Hi, I'd like you to design a small unarmed reconnaissance drone, a fixed-wing one that starts from its own launch rail. It's for forest-fire and flood services that need live pictures from places with no runway. Two people bring it in a van, fly it in dry weather and land it on its belly on grass or stubble. Plan for 200 sets a year.

It carries up to 0.8 kg of camera and video radio and stays up for at least 45 minutes. The camera is 56 x 84 x 42 mm with two M3 threads 68 mm apart, and its 40 mm lens looks straight down. Make it electric, 21.6 V and 1,100 W, so that crews can keep their chargers. It has to get away in still air, and stand a 4 g pull-up and a dive at 40 m/s. Span is 2.2 m at most. The wings come off in the field with a hex key, and what's left is no longer than 1.3 m. Keep the aircraft under 8 kg, and the launcher under 15 kg and 3.2 m long as it stands. Crews already carry 16 mm ground stakes and 8 mm pegs, so use those. One person must be able to load the launcher, and also make it safe again if the flight is called off.

On money, aim for 5,000 euros a set to build, without camera and radios, and no more than 10,000 euros of tooling altogether. We're an ordinary light-engineering and model-aircraft firm. We work in wood, plastics, composites and metal, and have the usual subcontractors for moulding, casting, sheet metal, machining, coating and electronics.

# The design

**Speed at the end of a short rail**

I start with the launch, because it sets the largest loads. My mass budget is 17 kg, 6 for the aircraft and 11 for the launcher. A tally of the pieces, still to be weighed, gives 6.9 and 12.9 kg before leads and paint, so I size for those. A 2,000 mm span with chords of 305 and 252 mm gives 0.56 m². With a lift coefficient of 1.25 the stall is √(2 × 67.7 / (1.225 × 0.56 × 1.25)) = 12.6 m/s. I want 15 m/s at release, 1.19 times that.

Aircraft and carriage are about 9.3 kg, so 15 m/s takes 1,050 J, and the 16 degree climb another 45 J. Rubber drawn to 1,300 N over 1.8 m stores ½ × 1,300 × 1.8 = 1,170 J. A stroke of 1.2 m would need 1,950 N and start the aircraft at 21 g instead of 14 g, so I take the longer stroke, which the van allows. Compressed air would do the same work, but adds a cylinder, a valve and a compressor to carry.

Hauling the carriage back against 1,300 N is no job for one person. So the carriage is latched with the rubber slack, and then a winch draws the rubber out. Its worm gear locks itself and can let the rubber down again. On the second rope layer the drum needs 1,300 N × 21 mm = 27 N·m. Through 20:1 at 40% efficiency that is 3.4 N·m at the 13 mm hexagon. It takes some 300 turns, so a cordless drill is the sensible handle. A stopper meets a slotted plate at full draw, and the clutch slips at 1.6 kN.

**A short nose with the propeller on it**

A tail propeller would be safe on landing. But moving 0.5 kg of drive 1.09 m aft pushes the 1.8 kg battery 0.30 m forward, and the aircraft grows to about 1.4 m. The propeller therefore goes on the nose. A blade pointing down would reach 96 mm below the skid, so the controller parks the blades level, using a magnet and angle sensor behind the motor. If that fails, the struck blade folds back 68 degrees. Its tip is then still 31 + 134 × cos 68° = 81 mm below the shaft, and the skid only 69 mm, so a wider fold or a deeper skid is needed before release.

For the tail I choose two panels in a V, 120 degrees apart, rather than three surfaces: fewer pieces, and all of it high above stubble. The price is mixed controls and a small tail. Its pitch volume is 0.75 × 0.095 × 0.713 / (0.56 × 0.279) = 0.33. Its yaw volume is 0.25 × 0.095 × 0.713 / (0.56 × 2.0) = 0.015, low even beside the 0.02 usual for gliders. With the centre of gravity near 34% of the mean chord, the stability margin is thin.

**Wings without moulds**

Laminated shells would be smooth and light, but moulds for wings, tail and fuselage would eat the tooling money. I rout the wing cores from rigid foam, hollow them from below, and glue on plywood skins, 0.4 mm above and 0.8 mm below. A 22 mm carbon tube is the spar. It slides over a 20 x 16 mm joiner, 600 long. At 4 g each wing lifts 135 N at 460 mm. The joiner sees at most 62 N·m, or 134 MPa. Just beyond its end the thin spar alone sees at most 35 N·m, about 115 MPa. Both are modest for carbon tube. One M4 screw into an aluminium tie holds each wing. Its servo's plug, and on the right the air hoses' plug too, joins as it slides home.

The fuselage is a box of plywood, mostly 3 mm and laser-cut, with its forward frames tabbed into doublers. Hollow and curved pieces such as nose, tail base and wing tips are printed in nylon powder, which needs no tooling at 200 a year. Ailerons and ruddervators are routed cedar, since their trailing edges, under 2 mm thick, would crumble in foam. A polyethylene skid takes the landing, and the camera comes out downward with it.

**Drive and control surfaces**

I expect the 13 x 8 inch propeller to take about 0.9 N·m at 9,000 rpm. A 500 rpm/V motor gives 9.55 / 500 × 50 A = 0.95 N·m, so it drives directly on its own two ball bearings. The 60 A controller suits 1,100 W, which is 51 A.

In a 40 m/s dive I allow 0.3 N·m at each surface's hinge. Arms of 17 mm on horns of 26 and 22 mm turn that into 0.20 and 0.23 N·m at the servos, which give 0.4 continuously and 1.0 at stall. The tail's square carbon spar carries 37 N at 168 mm, 107 MPa.

**Holding on, then letting go**

Two 8 mm aluminium rods cross the fuselage and lie in forks that open forward. The rear rod is higher, so it passes 27 mm over the front forks. At 14 g the aircraft pushes back with about 960 N. If the rear forks take it all, the rod bends at 76 MPa beside the fuselage. Sprung pawls hold the aircraft back with 110 N, against an estimated 52 N of thrust, and it runs over them when the carriage brakes. The propeller then clears the buffers by 35 mm.

The push acts about 230 mm above the cord, so one upper and one lower roller each take some 1,000 N. Their ball bearings share it, about 500 N each. The hook holds 1,300 N, and I expect 45 to 55 N on the lanyard. A pin blocks it until launch.

Twelve cellular springs of 110 J take 1,320 J over a 220 mm stroke. That covers the carriage's 270 J, and also all 1,170 J of an empty shot.

The rail is 90 x 100 x 2 mm aluminium box. A 3 mm wall would add 2.7 kg and take the launcher past 15 kg. The sheave sees 2,600 N and is rated for 5 kN. The legs are 20 x 3 mm aluminium tube. Pushed sideways at its shoe with 100 N, a leg reaches about 142 MPa. A 1.5 mm wall would save 0.35 kg on the pair but reach 226 MPa, close to the 240 at which the alloy yields. A kick of more than about 170 N still bends a leg. Arms and cheeks are laser-cut aluminium. Winch, bearings and buffer springs are bought, which serves the cost aim.

**Wires, and the order of building**

Battery, controller and motor leads stay in the nose. The compass sits over half a metre behind the pack. Pulling a red arming key makes the motor dead while the avionics run. Most signal leads from the nose pass over the wing joiners, and the hub board's supply leads run below the shelf. The camera and nose-cover leads have loops, so those pieces can be laid aside.

The launcher goes together first: rails, winch, foot, carriage, latch, legs, sheave and buffers. For the aircraft, frames are tabbed between doublers, then come sides, floor and avionics, then covers, motor and tail. Wings, camera, battery and propeller go on last. Servos, pack, autopilot and hub board can be reached by screws or peelable film. The compass and the control receiver hang under the glued boom deck and are hard to reach.

**Against the brief**

- Payload 0.8 kg: to be tested. At launch it pushes back with about 112 N, most of it sideways on the camera's four rubber mounts, whose shear rating must first be checked against that.
- 45 minutes: to be tested. At 19 m/s, lift-to-drag 8 and 50% efficiency flight takes 322 W and the electronics about 30 W, so 80% of 389 Wh lasts 53 minutes.
- 21.6 V, 1,100 W: met.
- Still-air launch: 15 m/s by calculation, to be tested. Only about 7% of the rubber's energy is left for losses, and less at full payload. The rubber's own loss has to be measured, and its pull raised if 15 m/s isn't reached.
- 4 g and 40 m/s: spars and servos hold by calculation. Glue joints and flutter are to be tested.
- Span 2.2 m: met, 2.0 m. Length 1.3 m: met, 1.17 m. The fitted tail is still 0.74 m wide.
- Wings off with a hex key: met.
- Aircraft 8 kg, launcher 15 kg: estimated at 6.9 and 12.9 kg, to be weighed.
- Launcher 3.2 m: met, 2.83 m measured along the rail.
- Camera fit, stakes and pegs: met, with 17 and 8.5 mm holes.
- Live pictures: camera, video radio and antenna are fitted; their range is to be tested.
- Loading and unloading by one person: provided for, to be tested.
- Belly landing: to be tested once a folded blade clears the ground, above all the parking of the blades.
- 200 a year, 5,000 euros, 10,000 euros of tooling: not costed. Pieces, labour, jigs and any tools have still to be priced. Laser-cut plywood, printing and bought units serve both aims and avoid moulds.

Two needs are missed: a sound stability margin, and a latch that can't fire an empty carriage. Stability margin is thin, and the battery's place must be proved in flight. Before that the tail panels must grow, by an amount to be worked out from the weighed balance and the yaw volume, and they add weight aft. An empty shot averages 5.3 kN on the buffers, and whether the stakes hold that depends on the soil. So the lanyard must be able to lift the hook only while an aircraft lies in the forks. How the aircraft frees the hook, and leaves without catching on anything, has still to be worked out.

The model that follows has neither the larger tail nor this lock, nor the wider fold or deeper skid, and all three changes must be made before release.

design.py (build123d, millimetres) builds the pieces and their assembly, and ends with product, the parts list, where each made piece names the folder of its shop programs. Its other words: bodies: what moves as one, the first standing still; joins: how the copies of a body hold; joints: a tree, each at 0 in the pose drawn; stops: copies that meet at the end of a range; loops: pins that close a linkage; couples: gears, screws, belts and cables; followers: pushed along until they touch; springs: their two ends; cables: drawn only; order: each copy with the way it comes from, and how far; show: about six seconds of the product at work; yearly: how many are made in a year; spec: the ratings, loads, sizes and flows of such a product; drives: what moves each axis; tools: tool points with their payload; balances: it walks, flies, swims or balances; unit: two parts of one bought reducer or screw. Part 1 of 5:

FILE: design.py
"""Fixed-wing camera drone with a V-tail, on its launch rail.

Sizes are in the aircraft's frame: x toward the right tip, y forward from the wing's root leading edge,
z up from the wing's flat underside. STAND pitches that frame up onto the ground.
"""
from functools import cache
from math import acos, atan2, cos, degrees, hypot, pi, radians, sin, sqrt, tan

from build123d import *


GLUE = 0.1  # a glue line
PLY = 3
WALL = 1.6  # printed shells
SIDES = (1, -1)  # right, left
M3_HOLE, M4_HOLE, M5_HOLE, M6_HOLE, M12_HOLE = 3.4, 4.5, 5.5, 6.6, 12.5
PRESS = 0.03  # a pressed pin's hole is so much smaller
INSERT_D, INSERT_L, TEE_NUT_D, MOUNT_NUT_D = 4, 6, 4.2, 5.4
SMALL_PILOT, WOOD_PILOT, SMALL_HOLE = 1.7, 1.5, 2.4  # for tapping screws 2.2
PILOT, TAPPING_HOLE = 2.3, 3.2  # for tapping screws 2.9

# Wing: Clark Y, in per cent of the chord
ROOT_X, TIP_X, CORE_X = 48, 1000, 988
ROOT_CHORD, TIP_CHORD, TIP_SWEEP = 305, 252, 5
UPPER = [(0, 3.7), (1.25, 5.8), (2.5, 6.9), (5, 8.4), (10, 10.2), (20, 12), (30, 12.4), (40, 12.1), (60, 9.8), (80, 5.6), (100, 0.5)]
LOWER = [(0, 3.7), (1.25, 2), (5, 0.6), (11, 0)]  # flat from there on
ROOT_GAP = 0.2
SKIN_T, SKIN_Y, SKIN_STEP_X = 0.8, (-38, -212, -252), 500  # the plywood under the core, wider inboard of the aileron
UPPER_SKIN_T, UPPER_SKIN_GLUE, UPPER_SKIN_FROM = 0.4, 0.05, 0.015  # plywood over the core, from so far round the upper curve; filler fairs its front edge
BAYS, BAY_R, BAY_ROOF = [(92, 210), (220, 355), (365, 494), (516, 706), (788, 975)], 8.5, 4.5  # the core is hollowed from below
BAY_Y, BAY_STEPS = -113, (-146, -176, -203, -245)
NOSE_BAYS, NOSE_BAY_Y = [*BAYS[:3], (516, 650), (660, 788), (808, 958)], (-44, -69)  # ahead of the spar
SPAR_Y, SPAR_Z, SPAR_D, SPAR_BORE, SPAR_X = -84, 12.6, 22, 20.2, 54.5
JOINER_D, JOINER_WALL, JOINER_L = 20, 2, 600
REAR_Y, REAR_Z, SLEEVE_D, SLEEVE_BORE, SLEEVE_X, SLEEVE_L = -180, 7.5, 12, 11, 53.2, 150
REAR_JOINER_D, REAR_JOINER_L, REAR_FLOAT = 10, 380, 1.2  # a slot in the root rib holds the incidence, and lets the joiner float fore and aft
CHANNEL_W, CHANNEL_H, LEAD_Y, HOSE_Y = 9, 20, -102.5, -65
COUPLING, COUPLING_Z, COUPLING_NOSE = (16, 8, 10), 11, 5  # lead and hoses plug in as the wing slides home
TIE_Y, TIE_W, TIE_SHOULDER, TIE_T, TIE_SCREW_X, TIE_L = -120, 12, 18, 5, 70, 156  # its shoulders centre it between the doublers
BLOCK_X, BLOCK_L, BLOCK_W, BLOCK_H, POCKET_R, KEY_HOLE = 68, 26, 18, 26, 4, 8  # root block
PITOT_X, PITOT_Z, PITOT_OUT, PITOT_SHANK, PITOT_DEPTH = 505, 10, 62, 6, 62
TAPE_X, TAPE_Y, TAPE_T = (470, 535), -50, 0.3
JIG_HOLES, JIG_HOLE_D, JIG_HOLE_Z = [(798, -65), (968, -65)], 4, 20  # for the pins that locate a core in the gluing jig

# Ailerons, hinges and linkages
AILERON_Y, AILERON_X, AILERON_R, AILERON_END_GAP, CUTOUT_R = -223, (524, 997), 8, 2.5, 3
AILERON_AXIS_Z, AILERON_DROOP, AILERON_BEVEL = 8.3, 0.7, 30  # the hinge line follows the upper skin outward
AILERON_HINGES = (560, 690, 830, 955)
HINGE_GAP, HINGE_W, HINGE_LEAF, HINGE_T, KNUCKLE_D = 2.5, 14, 11.5, 1, 2.4
SLOT_D, SLOT_T, SLOT_DEPTH = 32, 1.2, 12  # the saw cut for a hinge leaf
HORN_X, HORN_T, AILERON_HORN, HORN_SLOT = 766, 2.5, 26, (-28, -9)
HORN_KEYS, HORN_KEY_D = [(-13, -2), (-19.5, -2.6)], 3  # the glue keys through these holes
HORN_WINDOW, HORN_WINDOW_AT, HORN_WINDOW_SLOPE = (11, 2.5), (-8.5, 16), 48
SERVO_ARM, PIN_D, ROD_D, CLEVIS_L, CLEVIS_W, CLEVIS_THREAD = 17, 2, 2.5, 20, 6, 7
PIN_HEAD, PIN_GROOVE, PIN_TIP, CLIP = (3.5, 0.8), (1.5, 0.45), 0.8, (4, 0.4)  # a clevis pin and its E-clip
SERVO_L, SERVO_W, SERVO_T, SERVO_SHAFT, SERVO_NECK, LUG_PITCH, LUG_T = 31, 30, 10, 8, 3.5, 38, 2
WING_SERVO = (109, 12)  # shaft, ahead of and above the aileron's hinge line
HOUSING = (58, 48, 15)
HOUSING_DROP = 7.5  # its underside, below the shaft
SERVO_PLUG = (8, 14, 4)  # each servo unplugs where it sits
COVER_X, COVER_Y, COVER_T, COVER_SLOT = (712, 804), {1: (-168, -68), -1: (-152, -86)}, 0.5, (10, 46)  # the right cover is the longer
AILERON_THROW, TAIL_THROW = 34, 35  # at the servos

# Fuselage
HALF_WIDTH, TAPER = 52, 0.7  # at y = 0; the sides close in toward the tail
TOP, NOSE_SLOPE, BOOM_SLOPE, DECK_R, SHOULDER, SEAM = 41, 3.5, 1, 2, 10, 0.5
FRONT_Y, NOSE_Y, CENTRE_Y, HATCH_Y, DECK_Y, WELL_Y, END_Y = 212, 196, -43, -200, -429, -712, -868
FIREWALL_Y, FIREWALL_T, MID_FRAME_Y = 156, 6, -570
BELLY_Z, BELLY_R, FLOOR_END = -76, 60, 1.2
BELLY = [(FIREWALL_Y, -58), (105, BELLY_Z), (HATCH_Y, BELLY_Z), (-290, -28), (END_Y, -6)]
CHIN = [(FIREWALL_Y, -46), (NOSE_Y, -20)]  # the seam above the chin bumper
CHIN_Z, NOSE_R, WELL_Z = -38, 7, 14
CAP_SCREW_X, CAP_LEG, CAP_SEAT, CAP_SINK = 41.5, 9, 28, 6.4  # the nose cap is screwed to the firewall from the front
STRINGER, LOWER_STRINGER_Y = 6, (-866, -306)
DOUBLER_Y, FRAME_TABS, FIREWALL_TABS, TAB_W, FRAME_RIM = (-286, 164), (-38, 0), (-28, 0), 14, 9
TRAY_Z, TRAY_Y, TRAY_TABS = -55, (-41, 148), (4, 72, 136)  # battery tray
SHELF_Z, SHELF_Y, SHELF_TONGUE = -12, (DECK_Y, -209), 40
LAUNCH_RODS, LAUNCH_ROD_D, LAUNCH_ROD_L = [(118, -61), (-158, -20)], 8, 138
CLAMP_X, CLAMP_PITCH = 20, 40
CLAMP_W, CLAMP_L, CLAMP_R, CLAMP_BORE, CLAMP_EAR, CLAMP_SLIT = 12, 52, 14, 20.05, 9, 2.5
HATCH_SCREW_Y, SIDE_SCREW_OFFSET, SIDE_SCREW_DROP = (-244, -392), 7, 7
NUT_BLOCK = (22, 12, 12)
CENTRE_SCREW_X, NOSE_SCREW_X, NOSE_SCREW_Y, NOSE_BOSS = 20, 28, (-30, 188), 13
COVER_SEAM_Y, COVER_RAIL, RAIL_SCREW_Y, RAIL_SIDE_SCREW_Y = -111, 8, (-61, -98, -118, -191), -186
COVER_PATCH = (-38, -5, -98, -46)  # dark film on the joiner cover
PATCH_AT, PATCH = (-23, 8), (34, 58)  # the pale face of the satellite receiver
ANTENNA_AT, ANTENNA_H, RADOME_D = (-13, -142), 87, 16
SCOOP_Y, SCOOP, SCOOP_HOLE = -448, (36, 30, 9), (26, 18)
RECEIVER_AT, RECEIVER_PITCH = (17, -478), 14
COMPASS, COMPASS_AT = (18, 22, 6), (-22, -530)  # in the boom, half a metre from the pack and its leads

# Drive, supply and payload
MOTOR_Z, MOTOR_D, MOTOR_L, MOTOR_PCD, MOUNT_T, MOUNT_BOLTS = -10, 50, 54, 30, 4, (60, 36)  # four M4 on a 30 circle
PROP_Y, PROP_HUB, PROP_ANGLE, PROP_PITCH = 240, 12, 17, 203  # 13 x 8 inch
BLADE = [(39, 8, 5), (48, 13, 4.4), (62, 20, 3.5), (85, 23, 2.8), (115, 21, 2.2), (145, 13, 1.5), (165, 4, 0.8)]  # radius, chord, thickness
FOLD_R, FOLD_ROOT, YOKE_W, FOLD = 31, 8, 16, 68  # a blade that is struck folds back; its screw grips it with 0.15 N m, against weight, launch and air
SHAFT_END, MAGNET, SHAFT_SENSOR, SENSOR_SEAT, SENSOR_SLOT = 1.2, (6, 2.5), (21.8, 5), 22, 4  # by these the controller parks the blades level, 69 above the skid, for the belly landing
BATTERY, BATTERY_Y = (88, 140, 75), 77  # 4 x 6 upright cells 21700, and their protection board at one end
BATTERY_PAD, PAD_AT, STRAP_Y, STRAP_W, LOOP_Y, LOOP_L = (14, 40, 1), (35, (42, 118)), (50, 94), 20, 72, 44  # the pack is lifted by a loop
STOP_TOP, CUSHION, CUSHION_Z = 9, (44, 14, 3.5), (10, -30)  # a frame takes the pack's push at launch, foam at landing
ESC, ESC_AT, SENSOR, SENSOR_AT = (34, 56, 13), (0, 66), (22, 28, 11), (0, 12)
PLUG, PLUG_GRIP, PLUG_AT, KEY_AT, KEY_PITCH = (22, 11, 20), 14, (13, -42), (-24, -24), 32  # XT90
FUSE, FUSE_X = (14, 8, 22), -9  # beside the battery socket
CAMERA, CAMERA_Y, CAMERA_SCREWS, LENS_D, WINDOW_D = (56, 84, 42), -98, 68, 40, 50
ISOLATORS, ISOLATOR_D, ISOLATOR_H = (68, 80), 10, 10
SKID_Y, SKID_W, SKID_T, SKID_BOLT_X, SKID_BOLT_Y = (-186, 92), 94, 3, 34, (-166, -30, 76)
CAMERA_TRAY, TRAY_R = (82, 94), 7  # the camera drops out through the floor, with the skid
RADIO, RADIO_AT = (54, 20, 52), (0, -6.5)  # video radio, upright behind the battery for balance
RADIO_SOCKETS = {"antenna": -12, "camera": -2, "supply": 21}
AUTOPILOT_SOCKETS = {"sensor": (-12, 21, 4), "satellite": (12, 21, 4), "camera": (-6, 10, 4), "airspeed": (6, 10, 4),  # JST GH: x, y, poles
                     "compass": (-6, -10, 4), "telemetry": (6, -10, 4), "receiver": (-10, -21, 3), "hub": (6, -21, 8)}
AUTOPILOT, AUTOPILOT_AT, PAD_T = (39, 54, 17), (-16, -256), 3
MODEM, MODEM_AT = (24, 50, 11), (22, -256)  # telemetry radio
AIRSPEED, AIRSPEED_AT = (13, 18, 9), (36, -24)
BOARD, BOARD_R, BOARD_Y, BOARD_HOLES, STANDOFF = (64, 98, 1.6), 3, -364, (56, 90), 8
BOARD_PLUGS = {"pack": (-14, 43), "throttle": (-5, 43), "autopilot": (11.25, 43), "payload": (-27.5, -12), "switch": (0, -44),
               "right aileron": (28, 30), "left aileron": (-28, 30), "right tail": (28, -30), "left tail": (-28, -30)}

# Tail, in a panel's frame: x outward from its root, z square to its middle plane
DIHEDRAL, TAIL_ROOT, TAIL_SPAN, TAIL_T = 30, (46.5, 28.7), 372, 10
TAIL_HINGE_Y, TAIL_LEAD, TAIL_TIP_R, TAIL_NOSE = -867, (-749, -806), 28, 18
RUDDER_X, RUDDER_CHORD, RUDDER_LAND, RUDDER_EDGE, RUDDER_R = 18, (45, 31), 10, 1.6, (12, 18)
TAIL_HINGES, TAIL_JIG_HOLES, TAIL_JIG_D = (62, 200, 329), [(200, 82), (200, -8)], 3
TAIL_SPAR, TAIL_SPAR_WALL, TAIL_SPARS, SOCKET_L = 8, 1, [(-767, 40), (-840, 330)], 32  # y and reach of each spar; the rear one is a carbon tube
KEEP_X, BASE_WEB = -5, 6  # a panel plugs in, and one screw keeps it; a web joins the rear sockets
STRAP_X, STRAP_PITCH, ROOT_STRAP_W, ROOT_STRAP_T = 18, 12, 11, 1
TAIL_ARM_X, TAIL_SERVO, TAIL_HORN = -11, (136, 3), 22
BASE_WALL, BASE_FLOOR, BASE_TOP, BASE_SCREW_Y, BASE_SCREW_Z = 2, 1, 28, (-730, -850), 9
SWITCH_AT, SWITCH_DECK, SWITCH_PLATE, SWITCH_PLATE_Y, SWITCH_PITCH = (0, -774), (-808, -763), (32, 48, 1.5), -782, (24, 28)
SWITCH_BODY, SWITCH_BUSH, GUARD_W, GUARD_WALL = (8, 13, 10), (6, 8), 16, 1.2  # a miniature toggle switch
BLADE_Y, BLADE_ANTENNA, BLADE_FOOT, BLADE_SCREW_Z, BLADE_PITCH, BLADE_POST = -838, (3, 42, 110), 18, 66, 32, 7
CONE_L, CONE_R, CONE_SCREW = 35, (30, 11), (16, -860)

# Launcher; lanyard, winch handle and ground stakes (two 16 x 600 at the rear, one 8 x 300 at each leg) are field kit, and left out.
# The carriage is latched with the rubber slack; then the winch draws the rubber out until its stopper meets the draw stop, and it can let it down again.
PITCH = 16
RAIL_W, RAIL_H, RAIL_WALL, RAIL_TOP = 90, 100, 2, -256
RAIL_Y = (-196, 1388, 2555)  # rear end, splice, front end
RAIL_HOLES, RAIL_HOLE_D, SPLICE_BOLTS, SPLICE = (507, 640, 890), 22, (-75, -25, 25, 75), (180, 50, 6)
TOP_HOLES, TOP_HOLE_X, SIDE_HOLE = (735, 1080, 1363, 1413), 22, (1100, -271)
PLATE_T, BAR_D, BAR_L, ROLLER_D, FLANGE_D, ROLLER_Y = 4, 12, 104, 28, 36, (-71, 150)
BAR_THREAD, BAR_DRILL, ROLLER_PLAY = 16, 20, 0.8  # the play lies under the rail
BEARING_D, BEARING_W, BEARING_RING, SHIM = 24, 6, 15.8, (16, 0.3)  # ball bearing 6901
CATCH_BAR, CHEEK_BOLT, TRAVEL = (-125, -236), (-122, -284), 2000
CATCH_D, CATCH_W, CATCH_RING, CATCH_SPACER = 24, 13, (16, 14), (16, 1.5)  # needle bearing RNA4901 on a wider inner ring; the hook's tooth rolls on it
CATCH_WASHER, CATCH_PLAY = (20, 13, 2), 0.1  # hardened washers ISO 7092 keep it under the hook
STRIKER, STRIKER_AT, STRIKER_PITCH, CORD_HOLE = (12, 35), (190, -233.5), 19, 5  # it carries the cord and meets the buffers
BRIDGES, BRIDGE_W, BRIDGE_H, BRIDGE_T, BRIDGE_BOLT = [(-150, -184), (140, -170)], 38, 30, 3, 19
FORK_SLOT, FORK_RIM, FORK_REACH, LEDGE, LEDGE_RAMP = 8.4, 6, 14, 38, (16, 5)
PAWL_AT, PAWL_T, PAWL_PIVOT, PAWL_SWING = (-186, -34), 3, 7, 7  # the hold-back, 110 N for both against 52 N of thrust at most
PAWL_HUMP, PAWL_FLANK, PAWL_LEAD, PAWL_PLAY = 3.4, 45, 15, 0.3
PAWL_PIN, PAWL_POST, PAWL_WINDOW, POST_D, POST_NECK, POST_L = (0, -26), (44, -8), 10, 4, 3.5, (16, 12)  # from the pawl's pivot
NECK_D, NECK_W = 2.8, 1.6  # a hook lies round the far side of its post's neck
PAWL_SPRING = {"wire": 1.5, "outer": 9.5, "active_coils": 17, "free_length": 40, "ends": "hooks",  # lengths inside the hooks; 65 N, and 80 N when the pawl is down
               "fitted_length": round(hypot(PAWL_POST[0] - PAWL_PIN[0], PAWL_POST[1] - PAWL_PIN[1]) + NECK_D, 1)}
LATCH_Y, LATCH_T, LATCH_BASE, LATCH_EARS, LATCH_BOLTS, LATCH_BOLT_Y, LATCH_PIN = -172, 6, (46, 81, 6), (20, 30), (34, 30), -161, 8
LATCH_LIFT, LATCH_SLOT, OVERDRAW, LANYARD, LANYARD_HOLE = 21, 6.6, 1.5, (-8, 96), 5  # the carriage is pushed a little past the hook's tooth
UNDERCUT, TOOTH_DEPTH, TOOTH_R, TOOTH_RAMP = 2.5, 15, 3, 40  # the tooth is an arc about a point above the pivot, so the load draws it home
LATCH_TAIL, LATCH_SPRING_AT, LATCH_POCKET, SPRING_FLOOR = (-43, 6), (-26, 8), 8.6, 2  # from the hook's pivot
LATCH_SPRING = {"wire": 0.9, "outer": 8, "active_coils": 9, "free_length": 32, "fitted_length": 26, "ends": "closed"}  # 12 N
SAFETY_AT, SAFETY_D, SAFETY_L, SAFETY_OUT, SAFETY_RING = (-38, 2.8), 6, 26, 27, 24  # the pin lies under the hook's tail, behind the carriage
FOOT_T, FOOT_W, FOOT_R, FOOT_FLANGE, FOOT_DROP, FOOT_KNEE, FOOT_TOE, TOE_R = 8, 82, 14, 66, 122, 46, 97, 30
WINCH, WINCH_AT, WINCH_BOLTS, WINCH_PLATE, WINCH_RATIO = (84, 96, 76), (-144, -313), (76, 58), 7, 20  # inside the rail's rear end, screwed tight to the left wall
WINCH_THREAD, WINCH_SHOULDER = 10, (8, 5)  # shoulder screws DIN 923 M6 carry it in the right wall, and float there with the bore's width
DRAW_STOP, DRAW_STOP_R, DRAW_STOP_NOTCH, ROPE_SLOT, ROPE_SLOT_AT = (82, 56, 5), 3, 3.6, (50, 14), (-11, -321)  # on the winch's front; at full draw the stopper meets it, and the clutch slips
STOPPER_D, STOPPER_L = 36, 21  # on the winch rope, against the knot at the rubber's eye
MARKER_WALL, MARKER_L, MARKER_Y = 2, 40, 10  # a red sleeve on the eye's whipping, which doesn't stretch; where it ends at full draw
SIGHT, SIGHT_W, SIGHT_TICK = (-30, 120), 8, (3, 24)  # a slot in the left wall, behind the cheek's window, shows the marker coming up to its tick
DRUM_Z, DRUM_D, DRUM_FLANGE, DRUM_W, WORM_AT, WORM_HEX, WORM_OUT, WORM_HOLE = -302, 30, 52, 44, (24, -338), 13, 21, 20
WHEEL_D, WHEEL_W, WORM_D, WORM_L = 56, 10, 15, 24
STAKE_T, STAKE_R, STAKE_Y, STAKE_SOLE, STAKE_TOE_R, STAKE_SINK = 5, 7.5, (-80, 20), 53, 10, 13.6
STAKE_X, STAKE_PITCH, STAKE_HOLE = -78, 60, 17  # in the ground's frame
LEG_Y, LEG_D, LEG_WALL, LEG_SPLAY, LEG_TOP = 2272, 20, 3, 15, (59, -300)
LEG_BOLT_Z, LEG_BOLT_PITCH, LEG_BOLT_ROWS, SOCKET_PLATE, SOCKET_RIM = -290, 50, (0, -52), (68, 7), 10  # the lower row holds a leg that is pushed outward
SOCKET_W, SOCKET_BORE, SOCKET_DEPTH = 32, 20.5, 50  # the leg is potted in epoxy
SHOE_W, SHOE_T, SHOE_SOCKET, PEG_X, PEG_HOLE = 32, 6, (11, 42), 32, 8.5  # an upright peg goes through each shoe
LIMITER_D, LIMITER_FLANGE = 10, (14, 1.5)  # steel sleeves keep the screws' pull off the plastic sockets
RIVET_NUT_D, RIVET_NUT_L, RIVET_NUT_HEAD = 9, 14, (10, 0.5)  # M6
DAMPER_X, DAMPER_Z, DAMPER_D, DAMPER_L, DAMPER_CELLS, STROKE = 26, -230, 40, 360, 6, 220  # a stack of cellular springs on a sliding rod
DAMPER_ROD, DAMPER_ROD_WALL, DAMPER_THREAD, DAMPER_NOSE, DAMPER_BUSH = 12, 2.5, 18, 30, (14, (20, 1))
REBOUND_PAD, REBOUND_WASHER = (24, 20), (24, 8.4, 2)  # a rod that springs back lands on this pad
GUIDE, GUIDE_L, GUIDE_PITCH = (80, 45, 8), 88, (68, 40)  # a channel, whose two walls guide each rod over six diameters
CORD_D, RUBBER_D, RUBBER_FRONT, RUBBER_PULL = 4, 15, 2430, 1300  # rubber 28 x 700 with an eye at each end, as it is drawn out, and its newtons
PULLEY_AT, PULLEY_D, PULLEY_W, PULLEY_GROOVE, GROOVE_DEPTH = (2495, -281), 80, 16, 5, 4
PULLEY_HUB, PULLEY_SPACER, SLEEVE_HOLE, SLEEVE_OUT = (20, 17), (20, 3.5), 20.5, 1  # an M12 bolt clamps the hub to the right wall; a sleeve floats in the left one
KEEPER_GAP, KEEPER_CHEEK, KEEPER_BAND, KEEPER_REAR, KEEPER_PLAY, KEEPER_SLOT_R = 1, 2.5, 3, 36, 0.5, 1.6  # a hood keeps the slack cord in the sheave's groove; the rail's slot holds it


# Sizes that follow from those above

def half(y):
    """Half the fuselage's width."""
    return HALF_WIDTH + y * tan(radians(TAPER))


def top(y):
    """Height of the fuselage's back."""
    return TOP - max(y - CENTRE_Y, 0) * tan(radians(NOSE_SLOPE)) - max(HATCH_Y - y, 0) * tan(radians(BOOM_SLOPE))


def belly(y):
    """Height of the fuselage's underside, between its bends."""
    (y0, z0), (y1, z1) = next(((a, b) for a, b in zip(BELLY, BELLY[1:]) if y >= b[0]), BELLY[-2:])
    return z0 + (z1 - z0) * (y - y0) / (y1 - y0)


def chord(x):
    return ROOT_CHORD + (TIP_CHORD - ROOT_CHORD) * (x - ROOT_X) / (TIP_X - ROOT_X)


def lead(x):
    """y of the wing's leading edge."""
    return -TIP_SWEEP * (x - ROOT_X) / (TIP_X - ROOT_X)


def hinge_z(x):
    return AILERON_AXIS_Z - (x - HORN_X) * tan(radians(AILERON_DROOP))


def root_x(y):
    """Where the foam begins, outside the root rib."""
    return half(y) + ROOT_GAP + PLY


def on_side(side, depth=0, thickness=PLY):
    """Place of a flat piece drawn in y and z, whose outer face lies depth inside the fuselage's skin."""
    a = radians(TAPER)
    skin = Plane((side * HALF_WIDTH, 0, 0), x_dir=(side * sin(a), cos(a), 0), z_dir=(cos(a), -side * sin(a), 0))
    return skin.location * Pos(0, 0, -depth - thickness if side > 0 else depth)


def upright(x):
    """Place of a flat piece drawn in y and z, from x toward the right."""
    return Plane.YZ.offset(x).location


def across(y):
    """Place of a flat piece drawn in x and z, from y toward the tail."""
    return Pos(0, y, 0) * Rot(90, 0, 0)


def outward(side, x, y, z):
    """Place whose z points out to that side."""
    return Pos(side * x, y, z) * Rot(0, side * 90, 0)


def grid(size):
    return [(i * size[0] / 2, j * size[1] / 2) for j in SIDES for i in SIDES]


FLOOR_Z = BELLY_Z + PLY
BOOM_RISE = degrees(atan2(BELLY[-1][1] - BELLY[-2][1], BELLY[-2][0] - BELLY[-1][0]))
BOOM_TOP = Pos(0, HATCH_Y, TOP) * Rot(BOOM_SLOPE, 0, 0) * Pos(0, -HATCH_Y, 0)  # z = 0 on the skin of hatch and deck
NOSE_TOP = Pos(0, CENTRE_Y, TOP) * Rot(-NOSE_SLOPE, 0, 0) * Pos(0, -CENTRE_Y, 0)
FRAME_Y = {"stop": BATTERY_Y - BATTERY[1] / 2, "wing": CENTRE_Y, "hatch": HATCH_Y + PLY, "deck": DECK_Y, "boom": MID_FRAME_Y, "tail": WELL_Y + PLY}  # front faces
CAMERA_TRAY_Z = FLOOR_Z + ISOLATOR_H
CAMERA_Z = CAMERA_TRAY_Z + PLY
PLUG_Y = FRAME_Y["wing"] + PLUG[1] / 2
SHELF_TOP = SHELF_Z + PLY
BOARD_Z = SHELF_TOP + STANDOFF
MOTOR_Y = FIREWALL_Y + MOUNT_T
SERVO_MIDDLE = SERVO_NECK + SERVO_L / 2  # from the arm to the lugs' screws
SERVO_AFT = SERVO_W / 2 - SERVO_SHAFT  # from the shaft to the case's middle
HOUSING_AT = (HORN_X - SERVO_MIDDLE, AILERON_Y + WING_SERVO[0] - SERVO_AFT)
POCKET_Z = round(hinge_z(HOUSING_AT[0] + HOUSING[0] / 2) + WING_SERVO[1] - HOUSING_DROP - GLUE, 1)
AILERON_ROD = hypot(WING_SERVO[0], WING_SERVO[1] + SERVO_ARM - AILERON_HORN)  # pin to pin
TAIL_ROD = hypot(TAIL_SERVO[0], TAIL_SERVO[1] + SERVO_ARM - TAIL_HORN)
ISOLATOR_SCREWS = [(x, CAMERA_Y + y) for x, y in grid(ISOLATORS)]
SKID_BOLTS = [(s * SKID_BOLT_X, y) for y in SKID_BOLT_Y for s in SIDES]
SIDE_SCREWS = [(y + way * SIDE_SCREW_OFFSET, top(y + way * SIDE_SCREW_OFFSET) - PLY - SIDE_SCREW_DROP) for y, way in zip(HATCH_SCREW_Y, SIDES)]
HATCH_SCREWS = [(s * (half(y) - PLY - GLUE - NUT_BLOCK[1] / 2), y) for y in HATCH_SCREW_Y for s in SIDES]
CENTRE_SCREWS = [(s * CENTRE_SCREW_X, FRAME_Y["hatch"] + NUT_BLOCK[1] / 2) for s in SIDES]
CLAMP_SCREWS = [(s * CLAMP_X, SPAR_Y + j * CLAMP_PITCH / 2) for s in SIDES for j in SIDES]
RAIL_SCREWS = [(s * (half(y) - 2 * PLY - GLUE - COVER_RAIL / 2), y) for y in RAIL_SCREW_Y for s in SIDES]
RAIL_SIDE_SCREW = (RAIL_SIDE_SCREW_Y, TOP - PLY - COVER_RAIL / 2)
COVER_RAIL_Y = (FRAME_Y["hatch"] + 0.5, FRAME_Y["wing"] - PLY - 0.5)
SWITCH_SCREWS = [(x, SWITCH_PLATE_Y + y) for x, y in grid(SWITCH_PITCH)]
BLADE_SCREWS = [(BLADE_Y + j * BLADE_PITCH / 2, BLADE_SCREW_Z) for j in SIDES]
FILM_LIFT = UPPER_SKIN_GLUE + UPPER_SKIN_T + GLUE  # of what is stuck on the upper skin
NOSE_REAR_SCREWS = [(s * (half(NOSE_SCREW_Y[0]) - 2 * PLY - GLUE - NUT_BLOCK[1] / 2), NOSE_SCREW_Y[0]) for s in SIDES]
NOSE_FRONT_SCREWS = [(s * NOSE_SCREW_X, NOSE_SCREW_Y[1]) for s in SIDES]
RAIL_Z = RAIL_TOP - RAIL_H / 2
AXLES = [(y, z) for z in (RAIL_TOP + ROLLER_D / 2, RAIL_TOP - RAIL_H - ROLLER_PLAY - ROLLER_D / 2) for y in ROLLER_Y]
BARS = [*AXLES, CATCH_BAR]
STRIKER_BOLTS = [(STRIKER_AT[0], STRIKER_AT[1] + j * STRIKER_PITCH / 2) for j in SIDES]
ARM_X = BAR_L / 2 + PLATE_T
PAWL_X = ARM_X + PLATE_T + GLUE
LATCH_BASE_Y = CATCH_BAR[0] - CATCH_D / 2 - LATCH_BASE[1] / 2
LATCH_SCREWS = [(x, LATCH_BOLT_Y + y) for x, y in grid(LATCH_BOLTS)]
SAFETY = (LATCH_Y + SAFETY_AT[0], CATCH_BAR[1] + SAFETY_AT[1])
WINCH_SCREWS = [(WINCH_AT[0] + y, WINCH_AT[1] + z) for y, z in grid(WINCH_BOLTS)]
WINCH_X = (WINCH[0] - RAIL_W) / 2 + RAIL_WALL  # its middle
DRAW_STOP_SCREWS = [(WINCH_X + s * (WINCH[0] - WINCH_PLATE) / 2, DRUM_Z) for s in SIDES]
DRAW_STOP_Y = WINCH_AT[0] + WINCH[1] / 2 + DRAW_STOP[2]  # its front face
DAMPER_Y = STRIKER_AT[0] + STRIKER[0] / 2 + TRAVEL + DAMPER_NOSE + DAMPER_L - STROKE  # where the stacks are seated
GUIDE_Y, GUIDE_Z = DAMPER_Y + DAMPER_BUSH[1][1] + GUIDE[0] / 2, RAIL_TOP + RIVET_NUT_HEAD[1]  # the middle of its underside
GUIDE_BOLTS = [(x, GUIDE_Y + y) for x, y in grid(GUIDE_PITCH)]
DAMPER_ROD_L = DAMPER_L + GUIDE[0] + 2 * DAMPER_BUSH[1][1] + REBOUND_PAD[1]
SOCKET_HOLES = [(j * LEG_BOLT_PITCH / 2, row) for row in LEG_BOLT_ROWS for j in SIDES]
LEG_BOLTS = [(LEG_Y + y, LEG_BOLT_Z + z) for y, z in SOCKET_HOLES]
CORD_R = PULLEY_D / 2 - 2
CORD_Z, RUBBER_Z = PULLEY_AT[1] + CORD_R, PULLEY_AT[1] - CORD_R
RUBBER_Y = (DRAW_STOP_Y + STOPPER_L, RUBBER_FRONT)
KEEPER_R, KEEPER_W = PULLEY_D / 2 + KEEPER_GAP + KEEPER_BAND, PULLEY_W + 2 * (KEEPER_GAP + KEEPER_CHEEK)
FOOT_Z = RAIL_TOP - RAIL_WALL  # the foot's flange lies under the rail's top wall
FOOT_Y = RAIL_Y[0]  # the inner face of its upright bears on the rail's end
TOE = (FOOT_Y - FOOT_TOE * sin(radians(FOOT_KNEE)), FOOT_Z - FOOT_DROP - FOOT_TOE * cos(radians(FOOT_KNEE)))
LIFT = -(TOE[0] * sin(radians(PITCH)) + TOE[1] * cos(radians(PITCH)))
STAND = Pos(0, 0, LIFT) * Rot(PITCH, 0, 0)
LEG_RISE = cos(radians(PITCH)) * cos(radians(LEG_SPLAY))  # the cosine of a leg's lean
LEG_L = round((LIFT + LEG_Y * sin(radians(PITCH)) + LEG_TOP[1] * cos(radians(PITCH))) / LEG_RISE - SHOE_SOCKET[0], 1)


def aileron_frame(side):
    """Origin on the aileron's hinge line at its horn, x along the line."""
    return Pos(side * HORN_X, AILERON_Y, AILERON_AXIS_Z) * Rot(0, side * AILERON_DROOP, 0)


def panel_frame(side):
    """Origin at a tail panel's root on its hinge line, x along the line toward the right."""
    return Pos(side * TAIL_ROOT[0], TAIL_HINGE_Y, TAIL_ROOT[1]) * Rot(0, -side * DIHEDRAL, 0)


def leg_frame(side):
    """Origin at a leg's upper end, z down the leg."""
    return Pos(side * LEG_TOP[0], LEG_Y, LEG_TOP[1]) * Rot(0, side * (180 - LEG_SPLAY), 0)


def shoe_frame(side):
    """On the ground, in its frame, where a leg's axis meets it; x points the way that the leg slopes."""
    head, toe = ((STAND * leg_frame(side) * Pos(0, 0, z)).position for z in (0, LEG_L + SHOE_SOCKET[0]))
    return Pos(toe) * Rot(0, 0, degrees(atan2(toe.Y - head.Y, toe.X - head.X)))


def on_ground(y, z):
    """y and z of the aircraft's frame in the ground's."""
    return tuple((STAND * Pos(0, y, z)).position)[1:]


LOW = (Align.CENTER, Align.CENTER, Align.MIN)
HIGH = (Align.CENTER, Align.CENTER, Align.MAX)


def outline(points, radii=None):
    """A polygon; radii rounds its corners, all alike or one number a corner."""
    radii = radii if isinstance(radii, (list, tuple)) else [radii] * len(points)
    with BuildSketch() as shape:
        with BuildLine():
            Polyline(*points, close=True)
        make_face()
        for point, radius in zip(points, radii):
            if radius:
                fillet(shape.vertices().sort_by_distance((*point, 0))[0], radius)
    face = shape.sketch.face()
    return face if face.normal_at().Z > 0 else -face


def panel(u0, u1, v0, v1, radius=None):
    return outline([(u0, v0), (u1, v0), (u1, v1), (u0, v1)], radius)


def mirrored(part):
    with BuildPart() as other:
        add(part)
        mirror(about=Plane.YZ, mode=Mode.REPLACE)
    return other.part


# Wing

def airfoil_curves(x, thin=1.0, nose=0.0, tail=0.0):
    """Upper curve, lower curve and rear corner of the wing's section at x, in y and z; thin, nose and tail draw them in."""
    length = chord(x) - nose - tail

    def place(along, up):
        middle = UPPER[0][1] * 1.5 * (1 - along / 100) + 0.25
        return lead(x) - nose - along * length / 100, (middle + (up - middle) * thin) * chord(x) / 100, 0

    curves = [Edge.make_spline([place(*p) for p in points], tangents=[(0, way * 0.18 * length * thin, 0), (last[0] * length, last[1] * length * thin, 0)],
                               parameters=[sqrt(p[0] / 100) for p in points], scale=False)
              for points, way, last in ((UPPER, 1, (-2, -0.54)), (LOWER, -1, (-0.66, 0)))]
    return *curves, place(100, 0)


def airfoil(x, *drawn_in):
    upper, lower, corner = airfoil_curves(x, *drawn_in)
    with BuildSketch() as section:
        with BuildLine():
            add([upper, lower])
            Polyline(upper @ 1, corner, lower @ 1)
        make_face()
    face = section.sketch.face()
    return face if face.normal_at().Z > 0 else -face


@cache
def wing_shape():
    """The right wing's outer shape."""
    with BuildPart() as skin:
        loft([upright(x) * airfoil(x) for x in (ROOT_X, TIP_X)], ruled=True)
    return skin.part


def skin_z(x, y):
    """Height of the wing's upper skin."""
    return max(p.Z for p, _ in wing_shape().find_intersection_points(Axis((x, y, 0), (0, 0, 1))))


def wing_plan(root=root_x):
    """The foam core from above, with room at the leading and trailing edges; root gives the x of its inner edge."""
    edge, inner = AILERON_Y + HINGE_GAP / 2, AILERON_X[0] - AILERON_END_GAP
    return outline([(root(10), 10), (CORE_X, 10), (CORE_X, edge), (inner, edge), (inner, -320), (root(-320), -320)], [0, 0, 0, CUTOUT_R, 0, 0])


def hinge_slot_y(edge, way):
    """Middle of the saw that cuts a hinge slot into that edge; way is 1 toward the nose."""
    return edge + way * (SLOT_DEPTH - SLOT_D / 2)


def skin_outline(inner, inset=0):
    """The plywood skin from above; inner gives the x of its root edge."""
    (front, outboard, inboard), step = SKIN_Y, SKIN_STEP_X - inset
    front, outboard, inboard, tip = front - inset, outboard + inset, inboard + inset, CORE_X if inset else TIP_X + 20
    return outline([(inner(front), front), (tip, front), (tip, outboard), (step, outboard), (step, inboard), (inner(inboard), inboard)], [0, 0, 0, BAY_R + inset, BAY_R - inset, 0])


@cache
def wing_bays():
    """Outline and depth of each step of the bays, which leave a roof of BAY_ROOF or more under the upper skin."""
    bays = [(*ends, *NOSE_BAY_Y) for ends in NOSE_BAYS]
    for x0, x1 in BAYS:
        steps = (BAY_STEPS[0], REAR_Y + SLEEVE_D) if x0 < SLEEVE_X + SLEEVE_L else BAY_STEPS[:4 if x1 < SKIN_STEP_X else 3]
        bays += [(x0, x1, BAY_Y, y) for y in steps[::-1]]
    return [(panel(x0, x1, rear, front, BAY_R), int(min(skin_z(x1, front), skin_z(x1, rear)) - BAY_ROOF)) for x0, x1, front, rear in bays]


def wing_channels(side):
    """The root block's pocket and the ways of lead and hoses: outline and depth."""
    w = CHANNEL_W / 2
    channels = [(panel(40, BLOCK_X + BLOCK_L / 2 + GLUE, TIE_Y - BLOCK_W / 2, TIE_Y + BLOCK_W / 2, POCKET_R), BLOCK_H),
                (panel(40, HOUSING_AT[0] - 12, LEAD_Y - w, LEAD_Y + w, w - 0.5), CHANNEL_H)]
    if side > 0:
        channels.append((panel(40, PITOT_X + 6, HOSE_Y - w, HOSE_Y + w, w - 0.5), CHANNEL_H))
    return channels


def servo_pocket():
    (x, y), (length, width, _) = HOUSING_AT, HOUSING
    return panel(x - length / 2 - 0.3, x + length / 2 + 0.3, y - width / 2 - GLUE, y + width / 2 + GLUE, POCKET_R)


def wing_core(side):
    with BuildPart() as core:
        add(wing_shape())
        extrude(wing_plan(), 50, both=True, mode=Mode.INTERSECT)
        for pocket, depth in [(skin_outline(lambda y: 30), SKIN_T), *wing_bays(), *wing_channels(side)]:
            extrude(Pos(0, 0, -1) * pocket, depth + 1, mode=Mode.SUBTRACT)
        with BuildSketch(Plane.YZ):  # spar groove
            with Locations((SPAR_Y, 0)):
                SlotCenterToCenter(2 * SPAR_Z, SPAR_D + 2 * GLUE, rotation=90)
        extrude(amount=TIP_X, mode=Mode.SUBTRACT)
        with BuildSketch(Plane.XY.offset(-1)):  # groove of the rear sleeve
            with Locations((SLEEVE_X + SLEEVE_L / 2 - 10, REAR_Y)):
                SlotCenterToCenter(SLEEVE_L + 20, SLEEVE_D)
        groove = extrude(amount=1 + REAR_Z + SLEEVE_D / 2, mode=Mode.PRIVATE)
        add(groove.fillet(SLEEVE_D / 2 - 0.01, groove.edges().group_by(Axis.Z)[-1]), mode=Mode.SUBTRACT)
        extrude(Pos(0, 0, POCKET_Z) * servo_pocket(), 40, mode=Mode.SUBTRACT)
        with Locations((TIE_SCREW_X, TIE_Y, BLOCK_H - 1)):
            Cylinder(KEY_HOLE / 2, 20, align=LOW, mode=Mode.SUBTRACT)
        with Locations(*[(x, y, JIG_HOLE_Z) for x, y in JIG_HOLES]):
            Cylinder(JIG_HOLE_D / 2, 20, align=LOW, mode=Mode.SUBTRACT)
        with Locations(*[(x, hinge_slot_y(AILERON_Y + HINGE_GAP / 2, 1), hinge_z(x)) for x in AILERON_HINGES]):
            Cylinder(SLOT_D / 2, SLOT_T, mode=Mode.SUBTRACT)
        if side > 0:
            with Locations(Pos(PITOT_X, 0, PITOT_Z) * Rot(90, 0, 0)):
                Cylinder((PITOT_SHANK + GLUE) / 2, PITOT_DEPTH + 2, align=LOW, mode=Mode.SUBTRACT)
    return core.part


def make_right_wing():
    return wing_core(1)


def make_left_wing():
    return mirrored(wing_core(-1))


def sheet_section(x, lift, thickness):
    """A sheet that lies lift above the wing's upper curve."""
    upper, steps = airfoil_curves(x)[0], [UPPER_SKIN_FROM + (1 - UPPER_SKIN_FROM) * (k / 30) ** 2 for k in range(31)]
    inner, outer = [[upper @ u + Vector((upper % u).Y, -(upper % u).X) * height for u in steps] for height in (lift, lift + thickness)]
    curves = [Edge.make_spline(row, parameters=steps) for row in (inner, outer)]
    with BuildSketch() as section:
        with BuildLine():
            add(curves)
            for k in (0, -1):
                Line(inner[k], outer[k])
        make_face()
    return upright(x) * section.sketch.face()


def laid_on_wing(plan, lift, thickness):
    """A sheet of that outline from above, bent to the right wing."""
    with BuildPart() as sheet:
        loft([sheet_section(x, lift, thickness) for x in (ROOT_X, TIP_X)], ruled=True)
        extrude(plan, 50, both=True, mode=Mode.INTERSECT)
    return sheet.part


@cache
def make_right_upper_skin():
    """It runs over the root rib too."""
    with BuildSketch() as plan:
        add(wing_plan(lambda y: root_x(y) - PLY))
        add(servo_pocket(), mode=Mode.SUBTRACT)
        with Locations((TIE_SCREW_X, TIE_Y)):
            Circle(KEY_HOLE / 2, mode=Mode.SUBTRACT)
        with Locations(*JIG_HOLES):
            Circle(JIG_HOLE_D / 2, mode=Mode.SUBTRACT)
    return laid_on_wing(plan.sketch, UPPER_SKIN_GLUE, UPPER_SKIN_T)


def make_left_upper_skin():
    return mirrored(make_right_upper_skin())


def aileron_plan():
    edge = AILERON_Y - HINGE_GAP / 2
    rear = [(x, lead(x) - chord(x) + 0.2) for x in AILERON_X]
    return outline([*rear, (AILERON_X[1], edge), (AILERON_X[0], edge)], [0, AILERON_R, 0, 0])


def horn_slot():
    with BuildSketch() as slot:
        with Locations((HORN_X, AILERON_Y + sum(HORN_SLOT) / 2)):
            SlotCenterToCenter(HORN_SLOT[1] - HORN_SLOT[0], HORN_T + 3 * GLUE, rotation=90)
    return slot.sketch.face()


@cache
def make_right_aileron():
    edge = AILERON_Y - HINGE_GAP / 2
    with BuildPart() as aileron:
        add(wing_shape())
        extrude(aileron_plan(), 50, both=True, mode=Mode.INTERSECT)
        with Locations(aileron_frame(1) * Pos(0, -HINGE_GAP / 2, -KNUCKLE_D / 2) * Rot(-AILERON_BEVEL, 0, 0)):  # room to go down
            Box(600, 10, 20, align=(Align.CENTER, Align.MIN, Align.MAX), mode=Mode.SUBTRACT)
        with Locations(*[(x, hinge_slot_y(edge, -1), hinge_z(x)) for x in AILERON_HINGES]):
            Cylinder(SLOT_D / 2, SLOT_T, mode=Mode.SUBTRACT)
        extrude(horn_slot(), 30, both=True, mode=Mode.SUBTRACT)
    return aileron.part


def make_left_aileron():
    return mirrored(make_right_aileron())


@cache
def make_right_tip():
    with BuildPart() as tip:
        loft([upright(x) * airfoil(x, thin, nose, tail) for x, thin, nose, tail in ((CORE_X, 1, 0, 0), (CORE_X + 7, 0.88, 1.5, 0.5), (TIP_X, 0.55, 6, 3))])
        extrude(upright(CORE_X) * Pos(0, WALL) * airfoil(CORE_X, 0.66, 7, 50), 7, mode=Mode.SUBTRACT)
        extrude(panel(CORE_X - 1, TIP_X + 1, -320, AILERON_Y + HINGE_GAP / 2), 50, both=True, mode=Mode.SUBTRACT)  # the aileron runs out to the tip
        with Locations(outward(1, CORE_X + 8, SPAR_Y, SPAR_Z)):  # spigot in the spar
            Cylinder(SPAR_BORE / 2 - GLUE, 18, align=HIGH)
            Cylinder(SPAR_BORE / 2 - GLUE - WALL, 18, align=HIGH, mode=Mode.SUBTRACT)
        chamfer(tip.edges().group_by(Axis.X)[0].sort_by(SortBy.LENGTH)[-1], 0.5)
    return tip.part


def make_left_tip():
    return mirrored(make_right_tip())


def tie_slot():
    return panel(TIE_Y - TIE_W / 2 - 0.2, TIE_Y + TIE_W / 2 + 0.2, SPAR_Z - TIE_T / 2 - GLUE, SPAR_Z + TIE_T / 2 + GLUE)


def wing_holes():
    """The openings that joiners, tie and plugs share in rib, side and doubler."""
    with BuildSketch() as holes:
        for y, z, d in ((SPAR_Y, SPAR_Z, JOINER_D + 0.3), (REAR_Y, REAR_Z, REAR_JOINER_D + 0.3)):
            with Locations((y, z)):
                Circle(d / 2)
        with Locations((LEAD_Y, COUPLING_Z), (HOSE_Y, COUPLING_Z)):
            Rectangle(COUPLING[1] + 0.3, COUPLING[0] + 2 * GLUE)
        add(tie_slot())
    return holes.sketch


def make_root_rib():
    with BuildPart() as rib:
        with BuildSketch():
            add(airfoil(HALF_WIDTH))
            add(wing_holes(), mode=Mode.SUBTRACT)
            with Locations((REAR_Y, REAR_Z)):
                SlotCenterToCenter(REAR_FLOAT, REAR_JOINER_D + 0.3, mode=Mode.SUBTRACT)
        extrude(amount=PLY)
    return rib.part


def make_wing_skin():
    with BuildPart() as skin:
        extrude(skin_outline(root_x, GLUE), SKIN_T, dir=(0, 0, 1))
    return skin.part


def tube(outer, bore, length, bevel=0):
    with BuildPart() as piece:
        Cylinder(outer / 2, length, align=LOW)
        if bevel:
            chamfer(piece.edges().filter_by(GeomType.CIRCLE), bevel)
        if bore:
            Cylinder(bore / 2, length, align=LOW, mode=Mode.SUBTRACT)
    return piece.part


def make_wing_tie():
    with BuildPart() as tie:
        with BuildSketch():
            RectangleRounded(TIE_L, TIE_W, 4)
            Rectangle(2 * (half(TIE_Y - TIE_SHOULDER / 2) - 2 * PLY - GLUE), TIE_SHOULDER)
        extrude(amount=TIE_T)
        with Locations(*[(s * TIE_SCREW_X, 0, TIE_T) for s in SIDES]):
            Hole(2)  # M4
    return tie.part


def make_root_block():
    with BuildPart() as block:
        with BuildSketch(Plane.XY.offset(SKIN_T)):
            RectangleRounded(BLOCK_L, BLOCK_W - 2 * GLUE, POCKET_R)
        extrude(amount=BLOCK_H - SKIN_T - GLUE)
        with Locations((0, 0, SPAR_Z)):
            Box(BLOCK_L, TIE_W + 0.6, TIE_T + 0.4, mode=Mode.SUBTRACT)
        with Locations((TIE_SCREW_X - BLOCK_X, 0, BLOCK_H)):
            Hole(M4_HOLE / 2, BLOCK_H - 4)
    return block.part


def make_servo_housing():
    """Origin in the middle of the servo's case, level with its shaft."""
    length, width, height = HOUSING
    with BuildPart() as housing:
        with BuildSketch(Plane.XY.offset(-HOUSING_DROP)):
            RectangleRounded(length, width, POCKET_R)
        extrude(amount=height - 2)
        with BuildSketch(Plane.XY.offset(WALL - HOUSING_DROP)):
            RectangleRounded(length - 2.4, width - 2.4, POCKET_R - 1.2)
        extrude(amount=height, mode=Mode.SUBTRACT)
        with Locations(*[(0, j * (LUG_PITCH / 2 + 0.5), -HOUSING_DROP) for j in SIDES]):
            Box(12, 8, HOUSING_DROP - LUG_T / 2, align=LOW)
        with Locations(*[(0, j * LUG_PITCH / 2, 0) for j in SIDES]):
            Hole(SMALL_PILOT / 2)
        with Locations(*[(s * 20, LEAD_Y - HOUSING_AT[1] - 3, -HOUSING_DROP) for s in SIDES]):  # the lead, on either wing
            Box(14, 13, 2 * WALL, mode=Mode.SUBTRACT)
    return housing.part


def servo_cover(side):
    """Film over the servo pocket, slotted for the arm."""
    with BuildSketch() as plan:
        add(panel(*COVER_X, *COVER_Y[side]))
        with Locations((HORN_X, HOUSING_AT[1])):
            SlotOverall(COVER_SLOT[1], COVER_SLOT[0], rotation=90, mode=Mode.SUBTRACT)
    return laid_on_wing(plan.sketch, FILM_LIFT, COVER_T)


def make_right_servo_cover():
    return servo_cover(1)


def make_left_servo_cover():
    return mirrored(servo_cover(-1))


def make_aileron_horn():
    """Drawn in y and z about the hinge line."""
    aft, fore = HORN_SLOT
    with BuildPart() as horn:
        with BuildSketch():
            add(outline([(aft, -6), (fore, -6), (fore, 7), (4.5, AILERON_HORN - 2), (1, AILERON_HORN + 6), (aft, 1)], [1, 1, 3, 3.5, 3.5, 2]))
            with Locations((0, AILERON_HORN)):
                Circle(PIN_D / 2 + 0.05, mode=Mode.SUBTRACT)
            with Locations(*HORN_KEYS):
                Circle(HORN_KEY_D / 2, mode=Mode.SUBTRACT)
            with Locations(HORN_WINDOW_AT):
                SlotOverall(*HORN_WINDOW, rotation=HORN_WINDOW_SLOPE, mode=Mode.SUBTRACT)
        extrude(amount=HORN_T)
    return horn.part


def pushrod(pins):
    """Threaded M2.5 at both ends."""
    return tube(ROD_D, 0, round(pins - 2 * (CLEVIS_L - CLEVIS_THREAD + 1)))


def make_aileron_rod():
    return pushrod(AILERON_ROD)

def make_tail_rod():
    return pushrod(TAIL_ROD)


# Fuselage

def hull_profile(inset=0):
    """All that lies above the belly, inset from its skin; drawn in y and z."""
    (y0, z0), (y1, z1) = BELLY[:2]
    points = [(2 * y0 - y1, 2 * z0 - z1), *BELLY[1:-1], (END_Y - 20, belly(END_Y - 20)), (END_Y - 20, 80), (2 * y0 - y1, 80)]
    with BuildSketch() as profile:
        add(outline(points, [0, BELLY_R, BELLY_R, BELLY_R, 0, 0, 0]))
        if inset:
            offset(amount=-inset)
    return profile.sketch


def side_profile():
    points = [(NOSE_Y, top(NOSE_Y) - SHOULDER), CHIN[1], CHIN[0], (FIREWALL_Y, -90), (END_Y, -90), (END_Y, WELL_Z), (WELL_Y, WELL_Z),
              (WELL_Y, top(WELL_Y) - PLY), (HATCH_Y, TOP - PLY), (CENTRE_Y, TOP - PLY), (CENTRE_Y, TOP - SHOULDER)]
    with BuildSketch() as profile:
        add(outline(points))
        add(hull_profile(), mode=Mode.INTERSECT)
        add(wing_holes(), mode=Mode.SUBTRACT)
        with Locations(*LAUNCH_RODS):
            Circle(LAUNCH_ROD_D / 2 + 0.15, mode=Mode.SUBTRACT)
        with Locations(RAIL_SIDE_SCREW):
            Circle(TAPPING_HOLE / 2, mode=Mode.SUBTRACT)
    return profile.sketch


def fuselage_side(key):
    with BuildPart() as side:
        with BuildSketch():
            add(side_profile())
            with Locations(*SIDE_SCREWS, *[(y, BASE_SCREW_Z) for y in BASE_SCREW_Y]):
                Circle(TAPPING_HOLE / 2, mode=Mode.SUBTRACT)
            if key:  # the arming socket
                with Locations(KEY_AT):
                    Rectangle(PLUG[1] + 0.4, PLUG[0] + 0.4, mode=Mode.SUBTRACT)
                    with Locations(*[(0, j * KEY_PITCH / 2) for j in SIDES]):
                        Circle(M3_HOLE / 2, mode=Mode.SUBTRACT)
        extrude(amount=PLY)
    return side.part


def make_right_side():
    return fuselage_side(False)


def make_left_side():
    return fuselage_side(True)


def make_doubler():
    rear, front = DOUBLER_Y
    with BuildPart() as doubler:
        with BuildSketch():
            add(side_profile())
            add(hull_profile(PLY + GLUE), mode=Mode.INTERSECT)
            add(outline([(front, 50), (front, -90), (rear, -90), (rear, SHELF_Z), (HATCH_Y - 3.5, SHELF_Z), (HATCH_Y - 3.5, 50)]), mode=Mode.INTERSECT)
            for y, thickness, tabs in ((FIREWALL_Y, FIREWALL_T, FIREWALL_TABS), *[(FRAME_Y[name], PLY, FRAME_TABS) for name in ("stop", "wing", "hatch")]):
                with Locations(*[(y - thickness / 2, z) for z in tabs]):
                    Rectangle(thickness + 0.3, TAB_W + 0.2, mode=Mode.SUBTRACT)
            with Locations(*[(y, TRAY_Z + PLY / 2) for y in TRAY_TABS]):
                Rectangle(TAB_W + 0.3, PLY + 0.1, mode=Mode.SUBTRACT)
            for window in ((-35, -11, -50, 2), (22, 62, -42, 12), (72, 138, -42, 8), (-140, -58, -60, -12), (-188, -150, -62, -36), (-244, -212, -44, -22)):
                add(panel(*window, 6), mode=Mode.SUBTRACT)
        extrude(amount=PLY)
    return doubler.part


def camera_opening(grow):
    """The camera tray's outline, larger by grow all round."""
    x, y = CAMERA_TRAY[0] / 2 + grow, CAMERA_TRAY[1] / 2 + grow
    return panel(-x, x, CAMERA_Y - y, CAMERA_Y + y, TRAY_R + grow)


def floor_half(y):
    return half(y) - PLY - 0.05


def make_floor():
    with BuildPart() as floor:
        with BuildSketch(Plane.YZ):
            add(hull_profile())
            add(hull_profile(PLY), mode=Mode.SUBTRACT)
            add(panel(END_Y, FIREWALL_Y - 1, -90, 0), mode=Mode.INTERSECT)
            (y0, z0), (y1, z1) = BELLY[:2]
            with Locations(Pos(y0, z0) * Rot(0, 0, degrees(atan2(z0 - z1, y0 - y1))) * Pos(-FLOOR_END, 0)):  # the front end is square to the sheet
                Rectangle(10, 10, align=(Align.MIN, Align.CENTER), mode=Mode.SUBTRACT)
        extrude(amount=60, both=True)
        extrude(outline([(s * floor_half(y), y) for s, y in ((1, NOSE_Y), (-1, NOSE_Y), (-1, END_Y), (1, END_Y))]), 90, both=True, mode=Mode.INTERSECT)
        extrude(camera_opening(1), 90, both=True, mode=Mode.SUBTRACT)
        with Locations(*[(x, y, FLOOR_Z) for x, y in SKID_BOLTS]):
            Hole(TEE_NUT_D / 2 + 0.05, PLY + 1)
    return floor.part


def make_camera_hatch():
    with BuildPart() as hatch:
        extrude(camera_opening(0.6), PLY)
        with Locations((0, CAMERA_Y, PLY)):
            Hole(WINDOW_D / 2 + GLUE)
        with Locations(*[(x, y, PLY) for x, y in ISOLATOR_SCREWS]):
            Hole(M3_HOLE / 2)
    return hatch.part


def pod_frame(y, thickness, z0, z1, tabs):
    """A frame between the doublers, with its tabs; drawn in x and z."""
    w = half(y - thickness) - 2 * PLY - 0.05
    with BuildSketch() as frame:
        add(panel(-w, w, z0, z1))
        with Locations(*[(0, z) for z in tabs]):
            Rectangle(2 * (w + PLY), TAB_W)
    return frame.sketch


def make_firewall():
    with BuildPart() as firewall:
        with BuildSketch():
            add(pod_frame(FIREWALL_Y, FIREWALL_T, belly(FIREWALL_Y) + PLY + 0.3, top(FIREWALL_Y) - SHOULDER + 2, FIREWALL_TABS))
            with Locations((0, MOTOR_Z)):
                Circle(SENSOR_SEAT / 2, mode=Mode.SUBTRACT)
                Rectangle(SENSOR_SLOT, 40, align=(Align.CENTER, Align.MAX), mode=Mode.SUBTRACT)  # the shaft sensor's lead lies in it, out of the pack's reach
                with GridLocations(*MOUNT_BOLTS, 2, 2):
                    Circle((MOUNT_NUT_D + GLUE) / 2, mode=Mode.SUBTRACT)
            with Locations(*[(s * CAP_SCREW_X, 0) for s in SIDES]):
                Circle((TEE_NUT_D + GLUE) / 2, mode=Mode.SUBTRACT)
            add(panel(-22, 22, -70, -40, 6), mode=Mode.SUBTRACT)  # motor leads and cooling air
        extrude(amount=FIREWALL_T)
    return firewall.part


def open_frame(y, z0, window, z1=TOP - PLY - GLUE, rim=FRAME_RIM):
    w = half(y) - 2 * PLY - rim
    with BuildPart() as frame:
        with BuildSketch():
            add(pod_frame(y, PLY, z0, z1, FRAME_TABS))
            for v0, v1 in window:
                add(panel(-w, w, v0, v1, 6), mode=Mode.SUBTRACT)
        extrude(amount=PLY)
    return frame.part


def make_stop_frame():
    return open_frame(FRAME_Y["stop"], TRAY_Z + PLY + 0.05, [(-42, -2)], STOP_TOP, 2 * FRAME_RIM)


def make_wing_frame():
    return open_frame(FRAME_Y["wing"], FLOOR_Z + 0.05, [(-67, -44), (-20, 28)])


def make_hatch_frame():
    return open_frame(FRAME_Y["hatch"], FLOOR_Z + 2.05, [(-60, -24), (-16, 21)])


def boom_frame(y, sill=None):
    """A frame between the sides, notched for the stringers."""
    w, z0, z1 = half(y - PLY) - PLY - 0.05, belly(y - PLY) + PLY + 0.05, top(y - PLY) - PLY - 0.05
    with BuildPart() as frame:
        with BuildSketch():
            add(panel(-w, w, z0, z1))
            with Locations(*[(s * w, z) for s in SIDES for z in (z0, z1)]):
                Rectangle(2 * (STRINGER + GLUE), 2 * (STRINGER + GLUE), mode=Mode.SUBTRACT)
            add(panel(FRAME_RIM + 2 - w, w - FRAME_RIM - 2, sill or z0 + 7, z1 - 7, 5), mode=Mode.SUBTRACT)
        extrude(amount=PLY)
    return frame.part


def make_deck_frame():
    return boom_frame(FRAME_Y["deck"], SHELF_Z)


def make_boom_frame():
    return boom_frame(FRAME_Y["boom"])


def make_tail_frame():
    return boom_frame(FRAME_Y["tail"])


def stick(size, length):
    with BuildPart() as piece:
        Box(length, size, size, align=(Align.MIN, Align.MIN, Align.MIN))
    return piece.part


def make_lower_stringer():
    return stick(STRINGER, LOWER_STRINGER_Y[1] - LOWER_STRINGER_Y[0])


def make_upper_stringer():
    return stick(STRINGER, DECK_Y - WELL_Y - 1)


def make_cover_rail():
    """Inside a doubler, for the small screws of the covers; x along it, y up."""
    length = COVER_RAIL_Y[1] - COVER_RAIL_Y[0]
    with BuildPart() as rail:
        add(stick(COVER_RAIL, length))
        with Locations(*[Pos(y - COVER_RAIL_Y[0], COVER_RAIL, COVER_RAIL / 2) * Rot(-90, 0, 0) for y in RAIL_SCREW_Y], (RAIL_SIDE_SCREW_Y - COVER_RAIL_Y[0], COVER_RAIL / 2, COVER_RAIL)):
            Hole(WOOD_PILOT / 2)
    return rail.part


def make_battery_tray():
    y0, y1 = TRAY_Y
    w = [half(y) - 2 * PLY - GLUE for y in TRAY_Y]
    with BuildPart() as tray:
        with BuildSketch():
            add(outline([(w[0], y0), (w[1], y1), (-w[1], y1), (-w[0], y0)]))
            for y in TRAY_TABS:
                with Locations((0, y)):
                    Rectangle(2 * (half(y) - PLY - 0.2), TAB_W)
            with Locations(*[(s * (BATTERY[0] / 2 + 5), y) for s in SIDES for y in STRAP_Y]):
                Rectangle(10.2, STRAP_W + 2, mode=Mode.SUBTRACT)
            for window in ((-22, 22, 18, y1 + 10), (-38, 26, y0 - 10, -13)):  # the controller comes out through the first
                add(panel(*window, 5), mode=Mode.SUBTRACT)
        extrude(amount=PLY)
    return tray.part


def make_camera_tray():
    with BuildPart() as tray:
        with BuildSketch():
            RectangleRounded(*CAMERA_TRAY, TRAY_R)
            Circle(LENS_D / 2 + 2, mode=Mode.SUBTRACT)
            with Locations(*grid(ISOLATORS), *[(0, j * CAMERA_SCREWS / 2) for j in SIDES]):
                Circle(M3_HOLE / 2, mode=Mode.SUBTRACT)
        extrude(amount=PLY)
    return tray.part
